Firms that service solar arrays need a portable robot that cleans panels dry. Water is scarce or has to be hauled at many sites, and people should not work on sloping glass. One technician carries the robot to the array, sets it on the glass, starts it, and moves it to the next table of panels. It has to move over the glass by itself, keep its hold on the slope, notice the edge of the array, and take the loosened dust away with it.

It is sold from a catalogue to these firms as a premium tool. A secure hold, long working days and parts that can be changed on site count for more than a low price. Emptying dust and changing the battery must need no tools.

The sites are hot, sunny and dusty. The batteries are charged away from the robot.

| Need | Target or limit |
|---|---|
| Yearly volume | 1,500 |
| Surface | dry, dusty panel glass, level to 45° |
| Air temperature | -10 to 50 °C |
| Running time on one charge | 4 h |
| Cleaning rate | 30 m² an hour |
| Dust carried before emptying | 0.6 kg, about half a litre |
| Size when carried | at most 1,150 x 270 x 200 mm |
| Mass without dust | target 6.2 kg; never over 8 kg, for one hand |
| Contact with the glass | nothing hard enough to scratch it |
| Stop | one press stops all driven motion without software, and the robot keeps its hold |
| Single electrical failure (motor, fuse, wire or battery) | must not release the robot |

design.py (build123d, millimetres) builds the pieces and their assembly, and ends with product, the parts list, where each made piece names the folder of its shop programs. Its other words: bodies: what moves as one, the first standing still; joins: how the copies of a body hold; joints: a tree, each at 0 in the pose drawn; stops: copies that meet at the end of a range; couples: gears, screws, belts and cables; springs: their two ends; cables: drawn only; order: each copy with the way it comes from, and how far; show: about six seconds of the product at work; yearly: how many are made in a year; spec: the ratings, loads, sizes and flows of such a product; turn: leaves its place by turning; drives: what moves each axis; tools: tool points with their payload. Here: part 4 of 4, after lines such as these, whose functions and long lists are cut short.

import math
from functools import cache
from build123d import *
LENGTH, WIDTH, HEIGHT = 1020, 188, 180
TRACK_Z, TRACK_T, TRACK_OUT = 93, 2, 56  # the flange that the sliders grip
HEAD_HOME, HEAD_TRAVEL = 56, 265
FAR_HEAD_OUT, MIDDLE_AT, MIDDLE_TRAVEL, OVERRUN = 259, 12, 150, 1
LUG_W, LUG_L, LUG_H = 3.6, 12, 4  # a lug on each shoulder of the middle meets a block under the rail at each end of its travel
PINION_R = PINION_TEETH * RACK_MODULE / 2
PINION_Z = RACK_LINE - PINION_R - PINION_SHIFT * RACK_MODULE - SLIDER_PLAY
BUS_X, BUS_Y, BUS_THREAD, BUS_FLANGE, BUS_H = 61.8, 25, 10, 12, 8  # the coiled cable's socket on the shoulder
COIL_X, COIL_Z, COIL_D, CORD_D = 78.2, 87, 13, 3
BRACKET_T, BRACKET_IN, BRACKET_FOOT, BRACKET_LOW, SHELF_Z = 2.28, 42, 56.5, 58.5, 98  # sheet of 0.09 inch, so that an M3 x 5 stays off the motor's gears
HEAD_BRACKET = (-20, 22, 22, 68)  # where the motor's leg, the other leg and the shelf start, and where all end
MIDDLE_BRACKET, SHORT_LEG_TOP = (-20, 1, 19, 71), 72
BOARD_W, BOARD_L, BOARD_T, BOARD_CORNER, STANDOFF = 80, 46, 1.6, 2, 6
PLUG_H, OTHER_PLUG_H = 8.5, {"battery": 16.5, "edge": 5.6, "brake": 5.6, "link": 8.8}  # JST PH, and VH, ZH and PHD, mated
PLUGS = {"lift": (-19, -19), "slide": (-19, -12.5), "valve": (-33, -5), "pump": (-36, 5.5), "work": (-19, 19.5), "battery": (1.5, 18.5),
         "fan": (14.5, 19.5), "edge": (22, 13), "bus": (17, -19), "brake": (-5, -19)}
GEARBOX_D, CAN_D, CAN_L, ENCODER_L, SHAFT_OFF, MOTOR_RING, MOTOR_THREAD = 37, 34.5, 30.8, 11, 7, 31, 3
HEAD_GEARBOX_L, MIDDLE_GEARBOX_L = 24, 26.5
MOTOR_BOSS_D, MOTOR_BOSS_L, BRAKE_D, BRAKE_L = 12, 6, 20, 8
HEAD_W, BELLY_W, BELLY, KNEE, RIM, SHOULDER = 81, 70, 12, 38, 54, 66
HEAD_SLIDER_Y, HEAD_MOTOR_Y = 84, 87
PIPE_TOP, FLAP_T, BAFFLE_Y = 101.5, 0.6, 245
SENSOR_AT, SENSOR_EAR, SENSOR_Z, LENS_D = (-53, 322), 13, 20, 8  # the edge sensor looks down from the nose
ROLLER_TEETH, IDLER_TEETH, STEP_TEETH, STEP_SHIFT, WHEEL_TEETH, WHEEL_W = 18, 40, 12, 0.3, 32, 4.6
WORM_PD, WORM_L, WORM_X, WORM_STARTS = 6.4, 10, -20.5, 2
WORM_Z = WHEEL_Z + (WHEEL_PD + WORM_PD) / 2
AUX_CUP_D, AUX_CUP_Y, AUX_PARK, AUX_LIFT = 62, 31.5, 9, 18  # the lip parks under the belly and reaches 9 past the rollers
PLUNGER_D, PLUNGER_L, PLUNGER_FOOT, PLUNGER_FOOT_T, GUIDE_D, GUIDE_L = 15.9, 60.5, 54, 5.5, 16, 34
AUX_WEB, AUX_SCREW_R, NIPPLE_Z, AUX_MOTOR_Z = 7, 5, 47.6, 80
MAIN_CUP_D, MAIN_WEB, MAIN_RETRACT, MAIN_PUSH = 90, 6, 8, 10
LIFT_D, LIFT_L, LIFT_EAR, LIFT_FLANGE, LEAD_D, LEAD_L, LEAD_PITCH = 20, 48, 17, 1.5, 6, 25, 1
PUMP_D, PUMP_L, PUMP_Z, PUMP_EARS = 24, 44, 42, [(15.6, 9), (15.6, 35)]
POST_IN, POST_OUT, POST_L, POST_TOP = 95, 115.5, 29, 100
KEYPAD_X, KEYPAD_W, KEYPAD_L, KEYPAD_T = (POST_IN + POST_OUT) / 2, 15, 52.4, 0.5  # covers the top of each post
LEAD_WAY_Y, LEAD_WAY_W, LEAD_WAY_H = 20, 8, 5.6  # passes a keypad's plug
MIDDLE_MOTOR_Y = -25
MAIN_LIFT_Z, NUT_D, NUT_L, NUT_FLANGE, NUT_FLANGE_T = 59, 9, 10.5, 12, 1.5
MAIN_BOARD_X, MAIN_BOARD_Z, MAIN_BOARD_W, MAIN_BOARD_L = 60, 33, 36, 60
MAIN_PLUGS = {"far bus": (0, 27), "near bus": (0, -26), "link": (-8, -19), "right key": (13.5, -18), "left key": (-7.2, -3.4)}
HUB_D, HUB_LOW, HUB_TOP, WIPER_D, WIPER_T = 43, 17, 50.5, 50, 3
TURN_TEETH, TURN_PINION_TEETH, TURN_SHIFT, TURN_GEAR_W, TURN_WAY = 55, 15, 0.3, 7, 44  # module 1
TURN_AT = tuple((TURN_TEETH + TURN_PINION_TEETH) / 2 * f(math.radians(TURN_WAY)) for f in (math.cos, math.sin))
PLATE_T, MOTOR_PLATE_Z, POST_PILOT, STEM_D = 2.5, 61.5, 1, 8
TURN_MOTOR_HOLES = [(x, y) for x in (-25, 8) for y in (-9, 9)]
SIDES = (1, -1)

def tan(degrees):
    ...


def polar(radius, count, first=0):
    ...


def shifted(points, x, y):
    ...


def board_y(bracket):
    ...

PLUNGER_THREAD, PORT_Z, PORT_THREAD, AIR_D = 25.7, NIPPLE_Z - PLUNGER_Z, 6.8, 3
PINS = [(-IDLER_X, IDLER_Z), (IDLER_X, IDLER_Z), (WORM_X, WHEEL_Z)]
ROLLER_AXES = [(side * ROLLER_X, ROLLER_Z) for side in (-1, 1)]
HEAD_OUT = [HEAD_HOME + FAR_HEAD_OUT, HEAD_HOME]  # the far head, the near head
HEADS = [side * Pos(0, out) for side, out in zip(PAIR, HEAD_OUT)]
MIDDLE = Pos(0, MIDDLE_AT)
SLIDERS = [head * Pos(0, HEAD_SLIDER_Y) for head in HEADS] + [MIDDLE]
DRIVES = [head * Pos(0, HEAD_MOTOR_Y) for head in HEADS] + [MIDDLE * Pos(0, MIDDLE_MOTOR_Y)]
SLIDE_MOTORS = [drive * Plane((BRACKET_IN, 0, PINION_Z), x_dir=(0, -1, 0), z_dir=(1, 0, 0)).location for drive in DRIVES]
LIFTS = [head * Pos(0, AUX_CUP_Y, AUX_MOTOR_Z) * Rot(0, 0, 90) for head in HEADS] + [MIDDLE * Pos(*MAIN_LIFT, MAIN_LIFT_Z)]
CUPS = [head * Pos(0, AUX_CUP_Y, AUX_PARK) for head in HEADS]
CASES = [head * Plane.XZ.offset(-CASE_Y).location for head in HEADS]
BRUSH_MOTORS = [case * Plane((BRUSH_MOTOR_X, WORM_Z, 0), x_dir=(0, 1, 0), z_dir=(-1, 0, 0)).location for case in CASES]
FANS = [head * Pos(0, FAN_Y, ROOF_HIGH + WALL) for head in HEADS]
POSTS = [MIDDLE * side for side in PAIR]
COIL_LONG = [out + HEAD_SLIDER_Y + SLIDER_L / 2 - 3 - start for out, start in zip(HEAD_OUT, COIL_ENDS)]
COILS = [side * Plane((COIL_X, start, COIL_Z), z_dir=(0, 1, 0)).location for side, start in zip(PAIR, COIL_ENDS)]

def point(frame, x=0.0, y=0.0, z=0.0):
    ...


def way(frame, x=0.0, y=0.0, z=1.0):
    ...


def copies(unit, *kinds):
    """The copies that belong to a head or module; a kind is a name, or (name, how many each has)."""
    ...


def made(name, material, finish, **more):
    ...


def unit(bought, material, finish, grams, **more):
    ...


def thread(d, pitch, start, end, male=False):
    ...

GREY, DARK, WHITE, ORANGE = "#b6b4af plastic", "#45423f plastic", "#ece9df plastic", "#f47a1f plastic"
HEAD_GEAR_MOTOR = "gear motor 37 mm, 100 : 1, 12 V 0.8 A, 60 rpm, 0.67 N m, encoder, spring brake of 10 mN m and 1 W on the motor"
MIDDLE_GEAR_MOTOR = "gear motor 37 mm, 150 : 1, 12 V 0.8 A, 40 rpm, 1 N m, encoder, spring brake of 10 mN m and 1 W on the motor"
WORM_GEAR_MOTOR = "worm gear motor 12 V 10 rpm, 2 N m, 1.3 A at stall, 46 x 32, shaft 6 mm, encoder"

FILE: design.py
LIFT_GEAR_MOTOR = "gear motor 20 mm with M6 lead screw, thrust bearing and encoder, 12 V, 300 rpm, 0.1 N m"
DC_MOTOR = "DC motor in a vented can of 27.7 x 37.8 with ball bearing, 12 V 1 A, 8600 rpm, 11.5 mN m, shaft 2.5 x 20"
BLOWER = "brushless blower motor with centrifugal impeller, 70 x 25, 12 V 6 W, 9000 rpm"
COILED_CABLE = "coiled PUR cable, 2 x 0.34 + 0.14 + 3 x 0.05 mm2, 100 closed, 600 drawn out, with a sealed keyed plug at each end"
GEARBOX_THREADS = [thread(3, 0.5, (*at, 0), (*at, -MOTOR_THREAD)) for at in shifted(polar(MOTOR_RING / 2, 6, 30), 0, -SHAFT_OFF)]
SCREWS = {  # those with a metric thread have a locking patch; the others form their thread in the plastic
    "TAPPING 2.9x8": ["Valve", "Socket", "Main board", "Sensor", "Rack", "Rod plate"],
    "TAPPING 2.9x9.5": ["Bridge", "Grip", "Bracket", "Middle bracket", "Lift", "Cover", "Fan", "Gear case", "Lid", "Plate", "Pump", "Post", "Handle"],
    "TAPPING 2.9x13": ["Cap", "Slider"],
    "ISO7045 M3x5": ["Motor"],
    "ISO7045 M3x6": ["Board", "Turn motor"],
    "ISO7045 M3x8": ["Holder"],
    "ISO7045 M3x10": ["Wheel", "Block"],
    "ISO10642 M3x8": ["Housing"],
    "ISO10642 M3x12": ["Head cup", "Main cup"],
}

pieces = {
    **made("Rail", "aluminium 6063-T6", "#cfcdc6 paint"),
    **made("Bridge", "ASA", GREY),
    **made("Handle grip", "ASA", GREY),
    **made("End cap", "ASA", GREY),
    **made("Cap end", "ASA", GREY),
    **made("Rack", "acetal (POM)", DARK),
    **made("Stop block", "acetal (POM)", DARK),
    **made("Slider", "acetal (POM)", DARK),
    **made("Drive bracket", "aluminium 5052-H32", "aluminium"),
    **made("Middle bracket", "aluminium 5052-H32", "aluminium"),
    **made("Bush housing", "aluminium A380", "aluminium"),
    **made("Shaft seal", "rubber EPDM", "black rubber"),
    **made("Slide pinion", "PA6-GF30", DARK),
    **made("Drive board", "FR4", "green"),
    **made("Main board", "FR4", "green"),
    **made("Head chassis", "ASA", "#9d9b94 plastic"),
    **made("Head cover", "ASA", GREY),
    **made("Light strip", "PC", "#4fbf78 plastic"),
    **made("Dust bin", "ASA", GREY),
    **made("Bin handle", "ASA", ORANGE),
    **made("Bin cover", "ASA", GREY),
    **made("Filter frame", "ASA", DARK),
    **made("Plunger", "acetal (POM)", WHITE, threads=[thread(LEAD_D, LEAD_PITCH, (0, 0, PLUNGER_L), (0, 0, PLUNGER_L - PLUNGER_THREAD))]),
    **made("Head cup", "silicone", "#55585c rubber"),
    **made("Head cup disc", "PA6-GF30", DARK),
    **made("Gear case", "PC-ABS", DARK),
    **made("Gear case lid", "PC-ABS", DARK),
    **made("Worm", "brass C360", "brass"),
    **made("Worm wheel", "acetal (POM)", WHITE),
    **made("Idler gear", "PA6", WHITE),
    **made("Roller gear", "acetal (POM)", WHITE),
    **made("Drive plug", "PA6", DARK),
    **made("Idle plug", "PA6", DARK),
    **made("Roller core", "aluminium 6063-T6", "aluminium"),
    **made("Roller holder", "acetal (POM)", DARK),
    **made("Battery shell", "PC-ABS V0", DARK),
    **made("Battery lid", "PC-ABS V0", DARK),
    **made("Middle base", "ASA", "#9d9b94 plastic"),
    **made("Middle cover", "ASA", GREY),
    **made("Side post", "ASA", GREY),
    **made("Lens", "PC", "clear"),
    **made("Rod plate", "aluminium 5052-H32", "aluminium"),
    **made("Carrier", "aluminium A380", "aluminium"),
    **made("Lift nut", "brass C360", "brass", threads=[thread(LEAD_D, LEAD_PITCH, (0, 0, HUB_TOP), (0, 0, HUB_TOP - NUT_L))]),
    **made("Motor plate", "PA6-GF30", DARK),
    **made("Spindle", "aluminium 6061-T6", "aluminium"),
    **made("Bearing spacer", "aluminium 6061-T6", "aluminium"),
    **made("Turn wheel", "aluminium 7075-T6", "aluminium"),
    **made("Turn pinion", "free-cutting steel 11SMnPb30", "steel"),
    **made("Pressure ring", "PA6-GF30", DARK),
    **made("Main cup", "rubber EPDM", "black rubber"),
    **made("Main cup bracket", "PA6-GF30", DARK),
    **{f"{use} screw": {"bought": size, "finish": "stainless steel"} for size, uses in SCREWS.items() for use in uses},
    "End stop": {"bought": "FOOT 8x3"},
    "Buffer": {"bought": "FOOT 8x3"},
    "Home magnet": {"bought": "MAGNET 6x3"},
    "Standoff": {"bought": "STANDOFF M3x6"},
    "Deck magnet": {"bought": "MAGNET 8x3"},
    "Bin magnet": {"bought": "MAGNET 8x3"},
    "Gear pin": {"bought": "ISO2338 3x16"},
    "Holder insert": {"bought": "INSERT M3x6"},
    "Outer ring": {"bought": "BEARING 6805"},
    "Inner ring": {"bought": "BEARING 6805"},
    "Air seal": {"bought": "ORING 8x2"},
    "Rod clip": {"bought": "DIN6799 5", "flexible": True},
    "Bush": unit("sintered bronze bush 8 x 12 x 6", "sintered bronze", "bronze", 2.5),
    "Hub bush": unit("sintered bronze bush 10 x 12 x 6", "sintered bronze", "bronze", 1.4),
    "Rod bush": unit("sintered bronze bush 6 x 8 x 8", "sintered bronze", "bronze", 1.2),  # its bore is drawn as sized after pressing
    "Pinion bush": unit("sintered bronze bush 9 x 12 x 6", "sintered bronze", "bronze", 2),
    "Guide rod": unit("hardened and ground shaft 6 h6 x 78, with a groove for a clip", "stainless steel 420", "steel", 17),
    "Wiper": unit("oiled felt ring 42 x 50 x 3", "felt", "#d8d5cb felt", 0.6),
    "Bus socket": unit("sealed panel socket M10 x 0.75, 8 poles of 2 A, with a lead and a keyed plug", "PA6", "black plastic", 4,
                       threads=[thread(BUS_THREAD, 0.75, (0, 0, 0), (0, 0, -6), True)]),
    "Socket nut": unit("thin panel nut M10 x 0.75", "brass", "brass", 0.8, threads=[thread(BUS_THREAD, 0.75, (0, 0, 0), (0, 0, -2))]),
    "Far coiled cable": unit(COILED_CABLE, "polyurethane on copper cores", "black rubber", 24),
    "Near coiled cable": unit(COILED_CABLE, "polyurethane on copper cores", "black rubber", 24),
    "Head slide motor": unit(HEAD_GEAR_MOTOR, "steel", "zinc steel", 185, threads=GEARBOX_THREADS),
    "Head slide shaft": unit(HEAD_GEAR_MOTOR, "steel", "steel", 7),
    "Middle slide motor": unit(MIDDLE_GEAR_MOTOR, "steel", "zinc steel", 195, threads=GEARBOX_THREADS),
    "Middle slide shaft": unit(MIDDLE_GEAR_MOTOR, "steel", "steel", 7),
    "Turn motor": unit(WORM_GEAR_MOTOR, "zinc alloy", "zinc alloy", 150, threads=[thread(3, 0.5, (*at, 0), (*at, -5)) for at in TURN_MOTOR_HOLES]),
    "Turn motor shaft": unit(WORM_GEAR_MOTOR, "steel", "steel", 8),
    "Lift motor": unit(LIFT_GEAR_MOTOR, "steel", "zinc steel", 48),
    "Lead screw": unit(LIFT_GEAR_MOTOR, "stainless steel 303", "steel", 5, threads=[thread(LEAD_D, LEAD_PITCH, (0, 0, -0.1), (0, 0, -LEAD_L), True)]),
    "Brush motor": unit(DC_MOTOR, "steel", "zinc steel", 72),
    "Brush motor shaft": unit(DC_MOTOR, "steel", "steel", 1),
    "Fan": unit(BLOWER, "PBT", "black plastic", 52),
    "Impeller": unit(BLOWER, "PBT", "black plastic", 16),
    "Vacuum pump": unit("diaphragm vacuum pump 24 mm on a rubber foot, 12 V 3 W, -60 kPa, 2 l/min", "steel", "zinc steel", 45),
    "Vacuum valve": unit("vacuum valve block 12 V 1 W: check valve, normally closed vent and pressure sensor", "PBT", "black plastic", 14),
    "Head cup filter": unit("polyester needle felt filter disc 18.5 x 1.5, 10 micron", "felt", "#d8d5cb felt", 0.1),
    "Main cup filter": unit("polyester needle felt filter disc 10.5 x 1.5, 10 micron", "felt", "#d8d5cb felt", 0.05),
    "Hose nipple": unit("hose nipple M3 x 6 with sealant on its thread, for 2.5 mm bore", "brass", "brass", 1, threads=[thread(3, 0.5, (0, 0, 0), (0, 0, -6), True)]),
    "Hose elbow": unit("hose elbow with a plain 8 mm stem, for 2.5 mm bore", "brass", "brass", 11),
    "Fibre sleeve": unit("microfibre roller sleeve 40 x 210, bore 20", "felt", "#d8d5cb felt", 18),  # polyester pile on a woven backing
    "Duct seal": unit("self-adhesive closed-cell EPDM foam tape, 3 thick", "foam", "black rubber", 0.3),
    "Filter mesh": unit("polyester filter mesh, 100 micron", "fabric", "white fabric", 0.3),
    "Fine filter": unit("washable pleated filter pack 41 x 29 x 20, ISO ePM2.5 70%, with sealed sides", "fabric", "white fabric", 3),
    "Filter seal": unit("self-adhesive soft PU foam tape, 2 thick", "foam", "black rubber", 0.1),
    "Dust flap": unit("soft EPDM sheet 0.6 thick", "rubber EPDM", "black rubber", 0.4),
    "Bin seal": unit("self-adhesive soft PU foam tape, 1.5 thick", "foam", "black rubber", 0.3),
    "Pipe gasket": unit("self-adhesive soft PU foam tape, 2 thick", "foam", "black rubber", 0.1),
    "Side skirt": unit("self-adhesive EPDM strip 17 x 1.5", "rubber EPDM", "black rubber", 6),
    "End skirt": unit("EPDM strip 9 x 1.5", "rubber EPDM", "black rubber", 1.4),
    "Window tape": unit("self-adhesive polyester tape, 22 wide", "PET", "black plastic", 0.4),
    "Cell pack": unit("lithium-ion pack of six 18650 cells, 10.9 V 7 Ah, with protection board, thermistor and blade plug", "steel", "#2f62b5 plastic", 295),
    "Battery socket": unit("blade battery socket, 3 poles, 10 A", "PBT", "black plastic", 3),
    "Edge sensor": unit("optical distance sensor, 5 to 200 mm, 3.3 V, serial output", "ABS", "black plastic", 3),
    "Keypad": unit("self-adhesive membrane keypad with one key for power and stop, 50 mA", "PET", "#cbc9c4 plastic", 1.5),
}

MODULE_KINDS = [("Slider", 2), ("Slider screw", 4), "Shaft seal", "Bus socket", "Socket nut", ("Motor screw", 2), ("Standoff", 4), "Drive board", ("Board screw", 4),
                "Bush housing", ("Housing screw", 2), "Hub bush", "Lift motor", ("Lift screw", 2), "Vacuum pump", ("Pump screw", 2), "Vacuum valve", ("Valve screw", 2)]
HEAD_KINDS = ["Head chassis", "Head cover", ("Cover screw", 2), "Light strip", ("Deck magnet", 2), "Dust bin", "Bin handle", ("Handle screw", 2), "Bin cover",
              ("Bin magnet", 2), "Filter mesh", "Fan", ("Fan screw", 2), "Duct seal", "Gear case", "Gear case lid", ("Lid screw", 3), ("Gear case screw", 2),
              ("Gear pin", 3), ("Bush", 2), "Brush motor", "Head slide motor", "Roller holder", ("Holder screw", 2),
              "Battery shell", "Battery lid", "Cell pack", "Battery socket", ("Socket screw", 2), ("Window tape", 2), "Drive bracket", ("Bracket screw", 3),
              "Fine filter", "Dust flap", "Bin seal", "Pipe gasket", ("Holder insert", 2), ("Side skirt", 2), ("End skirt", 2), "Edge sensor", ("Sensor screw", 2), "Lens",
              "Filter frame", "Filter seal"]
ROLLER_KINDS = ["Roller gear", "Drive plug", "Roller core", "Fibre sleeve", "Idle plug"]
NAMES = ["far", "near", "middle"]
SLIDE_UNITS = [copies(i, "Head slide motor", "Head slide shaft") for i in range(2)] + [copies(0, "Middle slide motor", "Middle slide shaft")]
BRACKETS = [copies(i, "Drive bracket", ("Bracket screw", 3)) for i in range(2)] + [copies(0, "Middle bracket", ("Middle bracket screw", 4))]

bodies = {
    "main cup": copies(0, "Main cup", "Main cup bracket", ("Main cup screw", 3), "Main cup filter", "Pressure ring", "Spindle", ("Inner ring", 2),
                       "Bearing spacer", "Air seal", "Turn wheel", ("Wheel screw", 3)),
    "carrier": copies(0, "Carrier", "Lift nut", ("Rod bush", 4), "Pinion bush", ("Outer ring", 2), "Motor plate", ("Plate screw", 3), "Hose elbow",
                      "Turn motor", ("Turn motor screw", 4)),
    "turn pinion": copies(0, "Turn motor shaft", "Turn pinion"),
    "middle": copies(2, *MODULE_KINDS) + BRACKETS[2] + copies(3, "Bus socket", "Socket nut") + copies(
        0, "Middle base", "Middle cover", "Middle slide motor", ("Keypad", 2), "Main board", ("Main board screw", 4), ("Side post", 2), ("Post screw", 4),
        ("Buffer", 2), ("Guide rod", 2), ("Rod clip", 2), "Rod plate", ("Rod plate screw", 4), "Wiper"),
    "frame": copies(0, ("Rail", 2), "Bridge", ("Bridge screw", 8), "Handle grip", ("Grip screw", 2), ("End cap", 2), ("Cap end", 2), ("Cap screw", 8), ("End stop", 4),
                    ("Rack", 2), ("Rack screw", 4), ("Home magnet", 4), ("Stop block", 4), ("Block screw", 4)),
}
joints, couples, drives, joins = [], [], [], []


def hinge(name, on, parts, frame):
    bodies[name] = parts
    joints.append({"name": name, "type": "hinge", "on": on, "moves": name, "at": point(frame), "axis": way(frame)})


def follows(joint, drive, ratio, between):
    couples.append({"follows": joint, "drive": drive, "ratio": ratio, "between": between})


def driven(joint, by, rated, peak, speed, **more):
    drives.append({"joint": joint, "by": by, "rated": rated, "peak": peak, "speed": speed, **more})


# The motors are rated at 12 V and get 10.9 V in the heads and 10.5 V in the middle; speeds are without load, at that voltage.
# Gears, lead screws and the lifts' guides are greased; sliders and racks run dry.
# Turn: 2 N m and 8.7 rpm through 55 : 15, cut off at 2.5 N m. Its brake is the self-locking worm
joints.append({"name": "turn", "type": "hinge", "on": "main cup", "moves": "carrier", "at": point(MIDDLE, z=HUB_LOW), "axis": [0, 0, 1]})
hinge("turn pinion", "carrier", bodies["turn pinion"], MIDDLE * Pos(*TURN_AT, MOTOR_PLATE_Z))
follows("turn pinion", "turn", TURN_TEETH / TURN_PINION_TEETH, ["Turn pinion-1", "Turn wheel-1"])
driven("turn", ["Turn motor-1", "Turn motor shaft-1"], 7, 8.8, 14, brake=True)
joints.append({"name": "middle lift", "type": "slide", "on": "carrier", "moves": "middle", "at": point(MIDDLE, z=MOTOR_PLATE_Z), "axis": [0, 0, 1],
               "range": [-MAIN_RETRACT, MAIN_PUSH]})
# The three modules share the rails: each range is the whole of its own, and the controller keeps the modules apart.
MIDDLE_ENDS = [end * (MIDDLE_TRAVEL + OVERRUN) - MIDDLE_AT for end in SIDES]
joints.append({"name": "middle slide", "type": "slide", "on": "middle", "moves": "frame", "at": point(MIDDLE, z=TRACK_Z), "axis": [0, -1, 0],
               "range": MIDDLE_ENDS[::-1], "after": {"near slide": FAR_HEAD_OUT}})
stops = [{"joint": "middle slide", "at": at, "between": ["Middle cover-1", *copies(k, "Stop block")]} for k, at in enumerate(MIDDLE_ENDS)]

for i, name in enumerate(NAMES[:2]):
    head, out = f"{name} head", HEAD_OUT[i] - HEAD_HOME
    bodies[head] = copies(i, *MODULE_KINDS, *HEAD_KINDS) + [f"{name.title()} coiled cable-1"]  # it stretches between head and middle
    bodies[f"{name} cup"] = copies(i, "Plunger", "Hose nipple", "Head cup", "Head cup disc", ("Head cup screw", 2), "Head cup filter")
    joints.append({"name": f"{name} slide", "type": "slide", "on": "frame", "moves": head, "at": point(SLIDERS[i], z=TRACK_Z), "axis": way(HEADS[i], 0, 1, 0),
                   "range": [-out, HEAD_TRAVEL - out]})
    joints.append({"name": f"{name} lift", "type": "slide", "on": head, "moves": f"{name} cup", "at": point(CUPS[i], z=30), "axis": [0, 0, -1], "range": [0, AUX_LIFT]})
    hinge(f"{name} fan", head, copies(i, "Impeller"), FANS[i])
    driven(f"{name} fan", copies(i, "Fan", "Impeller"), 0.004, 0.008, 47000)

    # Brushes: 0.0115 N m and 7800 rpm through a worm of 16 : 1 and spur gears of 1.5 : 1, which together pass on three quarters.
    brush, second = f"{name} brush", f"{name} second brush"
    idlers, gears = copies(i, ("Idler gear", 2)), copies(i, ("Roller gear", 2))
    for k, (roller, idler) in enumerate(((brush, f"{name} idler"), (second, f"{name} second idler"))):
        hinge(roller, head, copies(2 * i + k, *ROLLER_KINDS), CASES[i] * Pos(*ROLLER_AXES[k]))
        hinge(idler, head, [idlers[k]], CASES[i] * Pos(*PINS[k]))
    hinge(f"{name} worm wheel", head, copies(i, "Worm wheel"), CASES[i] * Pos(*PINS[2]))
    hinge(f"{name} worm", head, copies(i, "Brush motor shaft", "Worm"), BRUSH_MOTORS[i])
    follows(f"{name} idler", brush, -ROLLER_TEETH / IDLER_TEETH, [idlers[0], gears[0]])
    follows(f"{name} second idler", f"{name} idler", -1, idlers[::-1])
    follows(second, f"{name} second idler", -IDLER_TEETH / ROLLER_TEETH, [gears[1], idlers[1]])
    follows(f"{name} worm wheel", f"{name} idler", -IDLER_TEETH / STEP_TEETH, copies(i, "Worm wheel") + idlers[:1])
    follows(f"{name} worm", f"{name} worm wheel", -WHEEL_TEETH / WORM_STARTS, copies(i, "Worm", "Worm wheel"))
    driven(brush, copies(i, "Brush motor", "Brush motor shaft"), 0.2, 0.38, 1950)

    # The battery's lid is welded by ultrasound; its energy director is not drawn
    for first, other, how in (("Light strip", "Head cover", "glue"), ("Bin cover", "Dust bin", "snap"), ("Filter mesh", "Bin cover", "glue"),
                              ("Worm", "Brush motor shaft", "press"), ("Battery lid", "Battery shell", "weld"), ("Cell pack", "Battery shell", "glue"),
                              ("Battery lid", "Head chassis", "snap"), ("Duct seal", "Fan", "glue"), ("Lens", "Head chassis", "glue"),
                              ("Filter frame", "Bin cover", "snap"), ("Dust flap", "Bin cover", "glue"), ("Bin seal", "Bin cover", "glue"),
                              ("Pipe gasket", "Bin cover", "glue"), ("Fine filter", "Filter frame", "glue"), ("Filter seal", "Filter frame", "glue"),
                              ("Head cup filter", "Head cup disc", "press")):
        joins.append(copies(i, first, other) + [how])
    for deck, upper in zip(copies(i, ("Deck magnet", 2)), copies(i, ("Bin magnet", 2))):
        joins += [[deck, *copies(i, "Head cover"), "glue"], [upper, *copies(i, "Dust bin"), "glue"], [upper, deck, "magnet"]]
    joins += [[part, *copies(i, "Gear case"), "press"] for part in copies(i, ("Gear pin", 3), ("Bush", 2))]
    joins += [[part, *copies(i, "Head chassis"), "glue"] for part in copies(i, ("Side skirt", 2), ("Window tape", 2))]
    joins += [list(join) for join in zip(copies(i, ("End skirt", 2)), copies(i, "Gear case", "Roller holder"), ("glue", "press"))]
    joins += [[insert, *copies(i, "Head chassis"), "press"] for insert in copies(i, ("Holder insert", 2))]  # knurled and pressed in hot

for i, name in enumerate(NAMES):
    body = f"{name} head" if i < 2 else name
    # Slides: 0.67 N m and 54 rpm in the heads, 1 N m and 35 rpm in the middle, on a pinion of 18 pitch diameter; the peak is at the driver's limit of 1 A.
    # Without power the brakes hold the frame with 170 N and each head with 110 N.
    hinge(f"{name} pinion", body, SLIDE_UNITS[i][1:] + copies(i, "Slide pinion"), SLIDE_MOTORS[i])
    follows(f"{name} pinion", f"{name} slide", math.degrees(1 / PINION_R), copies(i, "Slide pinion") + copies(i % 2, "Rack"))
    driven(f"{name} slide", SLIDE_UNITS[i], *((74, 97, 51) if i < 2 else (111, 145, 33)), brake=True)
    # Lifts: 0.1 N m and 260 rpm on an M6 screw; the peak is at the driver's limit of 0.5 A. Their brake is the self-locking thread
    hinge(f"{name} lead screw", body, copies(i, "Lead screw"), LIFTS[i])
    follows(f"{name} lead screw", f"{name} lift", 360 / LEAD_PITCH, copies(i, "Lead screw") + (copies(i, "Plunger") if i < 2 else ["Lift nut-1"]))
    driven(f"{name} lift", copies(i, "Lift motor", "Lead screw"), 140, 250, 4.3, brake=True)
    joins += [[standoff, BRACKETS[i][0], "press"] for standoff in copies(i, ("Standoff", 4))]  # self-clinching
    joins += [copies(i, "Slide pinion") + SLIDE_UNITS[i][1:] + ["press"], copies(i, "Hub bush", "Bush housing") + ["press"]]

for k in range(4):
    joins += [copies(k, part, "Roller core") + ["glue"] for part in ("Drive plug", "Idle plug", "Fibre sleeve")]
    joins += [copies(k, "End stop") + copies(k // 2, "End cap") + ["glue"], copies(k, "Home magnet") + copies(k // 2, "Rail") + ["glue"]]
    joins.append(copies(k, "Rod bush") + ["Carrier-1", "press"])
for k in range(2):
    joins += [copies(k, "Outer ring") + ["Carrier-1", "press"], copies(k, "Keypad", "Side post") + ["glue"], copies(k, "Buffer") + ["Middle base-1", "glue"]]
joins.append(["Turn pinion-1", "Turn motor shaft-1", "glue"])  # retaining compound, since pressing steel on would harm the gearbox; the flat carries the torque
joins += [["Main cup filter-1", "Main cup bracket-1", "press"], ["Hose elbow-1", "Motor plate-1", "glue"], ["Wiper-1", "Middle base-1", "glue"]]
joins += [["Inner ring-1", "Spindle-1", "press"], ["Lift nut-1", "Carrier-1", "press"], ["Pinion bush-1", "Carrier-1", "press"]]

# Rails
#   VBAT  10.9 V from each pack to the drive board of its own head (battery, 10 A), 7.9 A with every motor stalled; four fuses branch from it
#   VM    the module's motors and brake, and a head's fan, 3.9 A at most: a fast 4 A fuse, then a switch that RUN closes; without RUN it is shorted,
#         which slows the slide and lets the brake close
#   VBUS  the middle module's motors and the main board, 3.5 A at most: a slow 4 A fuse at each drive board, which outlasts the fast one behind it,
#         two poles of each socket and plug, and on the main board a 5 A diode for each coiled cable, so that either pack feeds the middle
#   VCUP  a second feed for all three cups, 0.8 A at most: from each pack through a 1.5 A fuse and a diode, on a core of its own
#   VAUX  the module's pump, valve and regulator, 0.5 A: through one diode from VBAT, on a 1.5 A fuse, and through another from VCUP,
#         so that each cup keeps its vacuum when any one motor, fuse, core or pack fails
#   3V3   a step-down regulator on each board, 0.1 A (0.5 A on the main board). A key starts the main board's, and RUN those of the drive boards.
#         Each of these then holds itself on, and only its own controller switches it off, once RUN is down and its cup is off the glass
# Each drive board: a DRV8870 on VM for each motor, whose shunt limits it and is read by the controller (slide 1 A, lift 0.5 A, brush or turn 1.8 A);
# their encoders on TIM2, TIM3 and TIM4 (plugs slide, lift, work); pump and valve on low-side MOSFETs with the pressure sensor on an analogue input
# (pump, valve); a third MOSFET, which in a head pulses the speed wire of the fan's own driver and in the middle opens the slide's brake (fan);
# a fourth, which opens the brake of a head's slide (brake); the edge sensor on a serial port (edge); the pack's thermistor (battery); RS-485, RUN and VCUP (bus). In the middle the plugs battery, edge and brake stay empty.
# A magnetic switch on each drive board finds the slide's zero at a magnet in the rail; a lift finds its zero at its upper stop, by the current.
# Main board: radio, gyroscope and the two keys (right key, left key). These lie on the side posts, outside the rails, where no slide covers or nears them.
# Any press of either clears the latch that holds RUN, without the controller, and a press of 5 s switches the main board off; the pumps hold on through both.
# On every board the RS-485 pair passes a TVS array at its plugs. The edge sensor and a head's brake have JST ZH plugs, so that they cannot change places with fan and pump,
# and the link has a two-row JST PHD at the main board, so that no head's lead gets past its diode.
cables = []
BLACK, RED, HOSE = "black rubber", "#b3261e plastic", "#9fd0ea plastic"
HOSE_D = 4  # polyurethane, 4 x 2.5
PLUG_Z, MAIN_PLUG_Z = SHELF_Z + STANDOFF + BOARD_T + PLUG_H, MAIN_BOARD_Z + BOARD_T + PLUG_H


def cable(body, frame, d, finish, corners, start=None, end=None):
    """Runs from corner to corner in a module's frame and bends round each; start and end name the bodies of ends that move."""
    corners = [Vector(corner) for corner in corners]
    legs = [b - a for a, b in zip(corners, corners[1:])]
    wanted = [0] + [3.3 * d * tan(a.get_angle(b) / 2) for a, b in zip(legs, legs[1:])] + [0]
    share = [min(1, leg.length / max(a + b, 1e-6)) for leg, a, b in zip(legs, wanted, wanted[1:])]
    bends = [run * min(share[max(k - 1, 0):k + 1]) for k, run in enumerate(wanted)]
    through = []
    for corner, leg, before, after in zip(corners, legs, bends, bends[1:]):
        for along in [before, leg.length - after][:1 + (leg.length - after - before > 2)]:
            through.append([body, point(frame, *corner + leg.normalized() * along), way(frame, *leg.normalized())])
    through[0][0], through[-1][:2] = start or body, (end or body, point(frame, *corners[-1]))
    cables.append({"d": d, "finish": finish, "through": through})


def leads(body, frame, corners, signals=False, **ends):
    """A red and a black wire side by side, and with them the thin loom of an encoder or sensor."""
    for d, finish, aside in [(1.3, RED, (0.7, 0.3, 0.4)), (1.3, BLACK, (-0.7, -0.3, -0.4))] + [(1.4, WHITE, (-0.3, 1.1, 0.5))] * signals:
        cable(body, frame, d, finish, [Vector(corner) + aside for corner in corners], **ends)


def plug(name, y):
    """The top of a plug of the drive board that stands at y."""
    return PLUGS[name][0], y + PLUGS[name][1], PLUG_Z + OTHER_PLUG_H.get(name, PLUG_H) - PLUG_H


def main_plug(name):
    return MAIN_BOARD_X + MAIN_PLUGS[name][0], MAIN_PLUGS[name][1], MAIN_PLUG_Z + OTHER_PLUG_H.get(name, PLUG_H) - PLUG_H


SOCKET_TOP, SOCKET_LOW = SHOULDER + 3.1, SHOULDER - 8.1
HEAD_BRAKE_X = BRACKET_IN - HEAD_GEARBOX_L - CAN_L - BRAKE_L / 2
for name, head in zip(NAMES, HEADS):
    body, y, socket = f"{name} head", HEAD_MOTOR_Y + board_y(HEAD_BRACKET), (BUS_X, HEAD_SLIDER_Y + BUS_Y)
    leads(body, head, [plug("slide", y), (-25, 110, 115), (HEAD_BRAKE_X - 1, 100.4, 112), (HEAD_BRAKE_X - 1, 100.4, PINION_Z + SHAFT_OFF + 8)], signals=True)
    leads(body, head, [plug("brake", y), (HEAD_BRAKE_X, HEAD_MOTOR_Y, 113), (HEAD_BRAKE_X, HEAD_MOTOR_Y, PINION_Z + SHAFT_OFF + BRAKE_D / 2 + 0.5)])
    leads(body, head, [plug("lift", y), (-14, 95, 118), (-8, 58, 126.5), (-3, AUX_CUP_Y + 7.7, 127)], signals=True)
    leads(body, head, [plug("valve", y), (-34, 102, 115), (-35, 102, 63), (-33, 52, 63), (-43, 44, 27), (-45, 21.1, 25)], signals=True)
    leads(body, head, [plug("pump", y), (-37, 128, 115.5), (-38.5, 105, 114), (-39, 104, 61.2), (-56, 104, 61.2), (-63, 111, 53.4)])
    leads(body, head, [plug("battery", y), (-12, 145, 124), (-25, 104, 119), (-25.5, 104, 86), (-22, 111.5, 78), (-22, 111.5, 70.5)], signals=True)
    leads(body, head, [plug("work", y), (-24, 140, 118), (-12, 107.5, 117), (-12, 107.5, 96), (10, 114, 86), (36.1, 116, WORM_Z + 10), (36.1, 137.5, WORM_Z + 10)])
    leads(body, head, [plug("fan", y), (14.5, 163, PLUG_Z), (14.5, 163, 68), (16, 222, 68)], signals=True)
    cable(body, head, 2, BLACK, [plug("edge", y), (22, 167, 118), (20, 167, 72), (-42, 180, 60), (-52, 240, 45), (-50.5, 296, 40), (*SENSOR_AT, 32), (*SENSOR_AT, SENSOR_Z + 5.1)])
    # A socket's lead is long enough to be plugged with the cover held above the module.
    cable(body, head, CORD_D, BLACK, [plug("bus", y), (22, 95, 118), (28, 57, 118), (30, 54, 50), (61, 56, 50), (62, 92, 44), (*socket, 44), (*socket, SOCKET_LOW)])
    cable(body, head, CORD_D, BLACK, [(*socket, SOCKET_TOP), (*socket, 86), (66, 122, COIL_Z), (71.2, 123, COIL_Z)])
    cable(body, head, HOSE_D, HOSE, [(-18.1, AUX_CUP_Y, NIPPLE_Z), (-36, AUX_CUP_Y, NIPPLE_Z), (-37, 42, 80), (-41, 14, 80), (-41, 14, 36.8)], start=f"{name} cup")
    cable(body, head, HOSE_D, HOSE, [(-53, 14, 36.8), (-53, 14, 54), (-55, 44, 44), (-60.3, 57, PUMP_Z), (-60.3, 65.4, PUMP_Z)])

y = MIDDLE_MOTOR_Y + board_y(MIDDLE_BRACKET)
brake_x = BRACKET_IN - MIDDLE_GEARBOX_L - CAN_L - BRAKE_L / 2
leads("middle", MIDDLE, [plug("slide", y), (brake_x - 1, -11.6, 115.4), (brake_x - 1, -11.6, PINION_Z + SHAFT_OFF + 8)], signals=True)
leads("middle", MIDDLE, [plug("fan", y), (6, 25, 115.6), (-8, -6, 115.6), (brake_x, MIDDLE_MOTOR_Y, 114), (brake_x, MIDDLE_MOTOR_Y, PINION_Z + SHAFT_OFF + BRAKE_D / 2 + 0.5)])
leads("middle", MIDDLE, [plug("lift", y), (-24, -12, PLUG_Z), (-33.5, -28.3, 107)], signals=True)
leads("middle", MIDDLE, [plug("work", y), (-27, 25, 115.5), (-28.5, -10, 115), (-28, -10, 84), (-25, 9, 84), (-39.3, 9.5, 78), (-39.3, 15.1, 76.5)], signals=True, end="carrier")
leads("middle", MIDDLE, [plug("valve", y), (-33, 4, 115.4), (-10, -30, 114), (-12, -44.7, 112), (-12, -44.7, 40), (-2.1, -44.5, 39)], signals=True)
leads("middle", MIDDLE, [plug("pump", y), (-38, 10, 115), (-38.5, -19, 114), (-38.5, -20, 62), (-45, -13, 55.7), (-63, 22, 56.8), (-66, 27, 53.6)])
cable("middle", MIDDLE, CORD_D, BLACK, [plug("bus", y), (13, -12, 115), (11, -44.6, 114), (11, -44.6, 76), (36, -40, 66), (38, -31, 53), (50, -20, 53), main_plug("link")])
down_the_post = [(KEYPAD_X, LEAD_WAY_Y, POST_TOP - 0.1), (KEYPAD_X, LEAD_WAY_Y, 30.5), (76.5, LEAD_WAY_Y, 30.5)]
cable("middle", MIDDLE, 1.4, WHITE, down_the_post + [(68, 20, 30.5), (66, -24, 30.5), (67, -32.5, 30.5), (69, -32.5, 48), (73.5, -18, 50), main_plug("right key")])
cable("middle", MIDDLE, 1.4, WHITE, [(-x, -y, z) for x, y, z in down_the_post] + [(-73, -21, 31), (-75, -31, 36), (-75, -32, 55), (-68, -46, 56), (-30, -46, 56.5), (34, -46, 57),
                                                                               (40, -22, 56), (52.8, -3.4, 54), main_plug("left key")])
for side, frame in enumerate(POSTS):
    cable("middle", frame, CORD_D, BLACK, [(COIL_X, 46.7, COIL_Z), (COIL_X, 36, COIL_Z), (BUS_X + 2, BUS_Y + 2, COIL_Z), (BUS_X, BUS_Y, SOCKET_TOP)])
cable("middle", MIDDLE, CORD_D, BLACK, [(BUS_X, BUS_Y, SOCKET_LOW), (BUS_X, BUS_Y, 51), (73, 12, 48), (72, -12, 46), (49, -10, 44), (48, 14, 48), (56, 25, 49), main_plug("far bus")])
cable("middle", MIDDLE, CORD_D, BLACK, [(-BUS_X, -BUS_Y, SOCKET_LOW), (-63, -25, 50), (-75, -27, 50), (-76.5, -45.8, 52), (-30, -45.6, 52.5), (42, -45, 53.5), (45, -27, 50),
                                        (58, -26, 50), main_plug("near bus")])
cable("middle", MIDDLE, HOSE_D, HOSE, [(-11.1, 0, 70), (-23, -1, 70), (-18, -25, 70), (15, -36, 70), (16, -39.5, 49.1)], start="carrier")
cable("middle", MIDDLE, HOSE_D, HOSE, [(4, -39.5, 49.1), (4, -39.5, 68), (-18, -34, 71), (-27, -21, 70), (-38, -21, 62), (-45, -28, 46), (-58, -28, PUMP_Z), (-60.3, -18.1, PUMP_Z)])

# The loop of cord on the handle
cable("frame", Location(), 2.5, "white fabric", [(-6, 42, 142), (-23, 50, 154), (-22, 56, HEIGHT + 1.5), (22, 56, HEIGHT + 1.5), (24, 50, 152), (-6, 41, 142)])

ABOVE, BELOW = [0, 0, 1], [0, 0, -1]


def put(parts, side=None, travel=30):
    return {"put": parts, "from": side, "travel": travel} if side else {"put": parts}


def group(name, steps):
    return {"group": name, "steps": steps}


def vacuum_steps(i):
    return [put(copies(i, "Vacuum pump", "Vacuum valve"), ABOVE, 70), put(copies(i, ("Pump screw", 2), ("Valve screw", 2)), ABOVE, 70)]


def drive_steps(i):
    """The lift motor is screwed down, and the bracket with slide motor, pinion and board goes into the open module."""
    c, out = lambda *kinds: copies(i, *kinds), way(DRIVES[i], 1, 0, 0)
    inward, (bracket, *screws) = [-v for v in out], BRACKETS[i]
    return [
        put(c(("Lift screw", 2)), ABOVE, 60),
        group(f"{NAMES[i]} drive", [
            put([bracket]), put(c(("Standoff", 4)), BELOW, 50), put(SLIDE_UNITS[i], inward, 30), put(c(("Motor screw", 2)), out),
            group(f"{NAMES[i]} bush housing", [put(c("Bush housing")), put(c("Hub bush"), out, 10)]), put([f"@{NAMES[i]} bush housing"], out),
            put(c(("Housing screw", 2)), out), put(c("Shaft seal"), out), put(c("Slide pinion"), out),
            put(c("Drive board"), ABOVE), put(c(("Board screw", 4)), ABOVE)]),
        put([f"@{NAMES[i]} drive"], ABOVE, 80), put(screws, ABOVE, 70),
    ]


def closing_steps(i):
    c = lambda *kinds: copies(i, *kinds)
    over_the_keys = lambda side: [[0, 0, LUG_H + 0.5], way(SLIDERS[i], 15 * side, 0, 0)]
    sliders = [{"put": [slider], "path": over_the_keys(side)} for slider, side in zip(c(("Slider", 2)), SIDES)]
    return [put([f"@{NAMES[i]} cover"], ABOVE, 90), *sliders, put(c(("Slider screw", 4)), ABOVE, 70)]


def head_steps(i):
    c, name = lambda *kinds: copies(i, *kinds), NAMES[i]
    lid_side, outward, (inner_skirt, outer_skirt) = way(CASES[i]), way(HEADS[i], 0, 1, 0), c(("End skirt", 2))
    rollers = [group(f"roller {k + 1}", [
        put(copies(k, "Roller core")), put(copies(k, "Fibre sleeve"), outward, 240),
        put(copies(k, "Drive plug"), lid_side), put(copies(k, "Idle plug"), outward)]) for k in (2 * i, 2 * i + 1)]
    return [
        put(c("Head chassis")), put(c(("Holder insert", 2), ("Side skirt", 2)), BELOW), put(c("Lens", ("Window tape", 2)), ABOVE, 50),
        put(c("Edge sensor"), ABOVE, 50), put(c(("Sensor screw", 2)), ABOVE, 50), put(c("Plunger"), BELOW, 70), put(c("Hose nipple"), way(HEADS[i], -1, 0, 0), 12),
        put(c("Head cup"), BELOW), put(c("Head cup disc"), BELOW), put(c(("Head cup screw", 2)), BELOW), put(c("Head cup filter"), BELOW),
        put(c("Battery socket", "Fan", "Impeller"), ABOVE), put(c(("Socket screw", 2), ("Fan screw", 2)), ABOVE), put(c("Duct seal"), ABOVE),
        group(f"{name} gear case", [
            put(c("Gear case")), put(c(("Bush", 2)), lid_side), put(c(("Gear pin", 3)), lid_side), put(c(("Roller gear", 2)), lid_side, 40),
            *[put([idler], lid_side) for idler in c(("Idler gear", 2))],
            group(f"{name} worm drive", [put(c("Brush motor", "Brush motor shaft")), put(c("Worm"), way(BRUSH_MOTORS[i])), put(c("Worm wheel"), BELOW, 10)]),
            put([f"@{name} worm drive"], lid_side),  # in mesh, since the teeth are helical
            put(c("Gear case lid"), lid_side), put(c(("Lid screw", 3)), lid_side)]),
        put([f"@{name} gear case"], ABOVE, 80), put(c(("Gear case screw", 2)), ABOVE, 60), put([inner_skirt], BELOW),
        *vacuum_steps(i), put(c("Lift motor", "Lead screw"), ABOVE, 40), *drive_steps(i),
        group(f"{name} cover", [put(c("Head cover")), put(c("Light strip"), BELOW, 90), put(c(("Deck magnet", 2), "Bus socket"), ABOVE), put(c("Socket nut"), BELOW)]),
        *closing_steps(i), put(c(("Cover screw", 2)), ABOVE),
        *rollers, put([f"@roller {k + 1}" for k in (2 * i, 2 * i + 1)], outward, 260),
        group(f"{name} holder", [put(c("Roller holder")), put([outer_skirt], BELOW)]), put([f"@{name} holder"], outward, 70), put(c(("Holder screw", 2)), BELOW),
        group(f"{name} battery", [put(c("Battery shell")), put(c("Cell pack"), ABOVE, 50), put(c("Battery lid"), ABOVE, 60)]), put([f"@{name} battery"], BELOW, 60),
        group(f"{name} bin", [
            put(c("Dust bin")), put(c("Bin handle"), ABOVE, 40), put(c(("Handle screw", 2), ("Bin magnet", 2)), BELOW),
            group(f"{name} bin cover", [put(c("Bin cover")), put(c("Filter mesh", "Dust flap", "Bin seal"), ABOVE), put(c("Pipe gasket"), BELOW)]),
            put([f"@{name} bin cover"], BELOW),
            group(f"{name} filter", [put(c("Filter frame")), put(c("Fine filter", "Filter seal"), ABOVE)]), put([f"@{name} filter"], BELOW)]),
        put([f"@{name} bin"], ABOVE, 60),
    ]


def middle_steps():
    c = lambda *kinds: copies(0, *kinds)
    return [
        put(c("Middle base")), put(["Buffer-1"], [0, 1, 0]), put(["Buffer-2"], [0, -1, 0]),
        *[group(f"post {k + 1}", [put(copies(k, "Side post")), put(copies(k, "Keypad"), ABOVE)]) for k in range(2)],
        put(["@post 1", "@post 2"], ABOVE, 40), put(c(("Post screw", 4)), BELOW), put(c("Main board", "Wiper"), ABOVE, 50),
        *[group(f"rod {k + 1}", [put(copies(k, "Guide rod")), put(copies(k, "Rod clip"), [-1, 0, 0], 10)]) for k in range(2)],
        put(["@rod 1", "@rod 2"], ABOVE, 50), put(c("Rod plate"), ABOVE, 90), put(c(("Main board screw", 4), ("Rod plate screw", 4)), ABOVE, 60),
        *vacuum_steps(2),
        group("turn drive", [
            put(c("Carrier")), put(copies(0, "Lift nut", ("Rod bush", 2)), BELOW), put(copies(1, ("Rod bush", 2)) + c("Pinion bush"), ABOVE),
            group("spindle", [put(c("Spindle")), put(c("Outer ring", "Inner ring"), ABOVE, 50), put(c("Bearing spacer"), ABOVE, 40)]),
            put(["@spindle"], BELOW, 50), put(copies(1, "Outer ring", "Inner ring"), ABOVE, 50),
            put(c("Air seal"), ABOVE), put(c("Turn wheel"), ABOVE, 50), put(c(("Wheel screw", 3)), ABOVE),
            put(copies(2, "Lift motor", "Lead screw"), ABOVE, 40),
            group("turn motor", [
                put(c("Motor plate")), put(c("Turn motor", "Turn motor shaft"), ABOVE),
                put(c(("Turn motor screw", 4)), BELOW), put(c("Turn pinion"), BELOW)]),
            put(["@turn motor"], ABOVE, 60), put(c(("Plate screw", 3)), BELOW, 50), put(c("Hose elbow"), ABOVE, 50)]),
        put(["@turn drive"], ABOVE, 100),
        *drive_steps(2),
        group("middle cover", [put(c("Middle cover")), put(copies(1, ("Bus socket", 2)), ABOVE), put(copies(1, ("Socket nut", 2)), BELOW)]),
        *closing_steps(2),
        put(c("Pressure ring"), BELOW), put(c("Main cup"), BELOW), put(c("Main cup bracket"), BELOW), put(c(("Main cup screw", 3)), BELOW),
        put(c("Main cup filter"), BELOW),
    ]


# Leads and hoses are plugged as each unit goes in, a socket's lead before its cover comes down, and the coiled cables from outside, at the rails' mouth.
# Bins, batteries, rollers, cups and all filters are changed, and lenses wiped, from outside. For boards and motors an end cap and its rack's screws come off,
# and head and rack slide out together, without power; the middle comes with the far head once two stop blocks are off. A cover then lifts past its pinion.
order = [
    put(["Bridge-1"]), put(["Handle grip-1"], BELOW, 100), put(copies(0, ("Grip screw", 2)), BELOW, 100),
    *[group(f"rail {i + 1}", [put(copies(i, "Rail")), put(copies(i, ("Home magnet", 2)), [-side, 0, 0])]) for i, side in enumerate(SIDES)],
    put(["@rail 1"], BELOW, 60), put(["@rail 2"], BELOW, 60), put(copies(0, ("Bridge screw", 8)), BELOW, 60),
    group("middle module", middle_steps()), put(["@middle module"], [0, 1, 0], 520),
    put(copies(0, ("Stop block", 4)), BELOW), put(copies(0, ("Block screw", 4)), BELOW),
    {"put": ["Far coiled cable-1", "Near coiled cable-1"], "in_place": "threaded"},
    *[step for i, name in enumerate(NAMES[:2]) for step in (group(f"{name} head", head_steps(i)), put([f"@{name} head"], way(HEADS[i], 0, 1, 0), 420))],
    *[put(copies(i, "Rack"), [0, end, 0], 660) for i, end in enumerate(SIDES)], put(copies(0, ("Rack screw", 4)), ABOVE, 40),  # the motors are jogged as each rack slides in
    *[step for i, end in enumerate(SIDES) for step in (
        group(f"cap {i + 1}", [put(copies(i, "End cap")), put(copies(i, ("End stop", 2)), [0, -end, 0], 70)]), put([f"@cap {i + 1}"], [0, end, 0], 350),
        put(copies(i, "Cap end"), [0, end, 0], 300), put(copies(i, ("Cap screw", 4)), [0, end, 0], 60))],
]

flows = [{"of": "air", "bar": 0.6, "in": point(cup_at, z=AUX_WEB - 1), "out": point(head, -PLUNGER_D / 2 - 9, AUX_CUP_Y, NIPPLE_Z), "bore": 1.5}
         for cup_at, head in zip(CUPS, HEADS)]
flows.append({"of": "air", "bar": 0.6, "in": point(MIDDLE, z=MAIN_WEB - 1), "out": point(MIDDLE, -10, 0, MOTOR_PLATE_Z + PLATE_T + 6), "bore": 1.5})

SWEEP = {"far brush": 2880, "near brush": 2880, "far fan": 7200, "near fan": 7200}
product = {
    "name": "Suction-cup solar panel cleaning robot",
    "yearly": 1500,
    "pieces": pieces,
    "bodies": bodies,
    "joins": joins,
    "joints": joints,
    "stops": stops,
    "couples": couples,
    "drives": drives,
    "springs": [{"copy": f"{name.title()} coiled cable-1", "from": ["middle", point(coil)], "to": [f"{name} head", point(coil, z=long)]}
                for name, coil, long in zip(NAMES, COILS, COIL_LONG)],
    "cables": cables,
    "order": order,
    "tools": [{"on": f"Dust bin-{i + 1}", "at": point(head, 0, 280, PIPE_TOP), "payload_kg": 0.3} for i, head in enumerate(HEADS)],  # 270 ml of dust each
    "show": [
        {"move": {"far slide": -200, "near slide": 60}, "seconds": 1},
        {"move": {"turn": 180, **SWEEP}, "seconds": 1.8, "steady": True},
        {"move": {"far slide": 0, "near slide": FAR_HEAD_OUT}, "seconds": 0.9},
        {"move": {"turn": 360, **{name: 2 * turn for name, turn in SWEEP.items()}}, "seconds": 1.8, "steady": True},
        {"move": {"middle lift": MAIN_PUSH}, "seconds": 0.3},
        {"move": {"middle slide": MIDDLE_TRAVEL - MIDDLE_AT, "near slide": 0}, "seconds": 1},  # the leading head draws in, which keeps the weight over the cup
        {"move": {"middle lift": AUX_LIFT - AUX_PARK, "far lift": AUX_LIFT, "near lift": AUX_LIFT}, "seconds": 0.6},
    ],
    "spec": {"size": [None, None, HEIGHT], "grams": 6200, "volts": 10.9, "watts": 38, "run_hours": 4, "flows": flows},
}
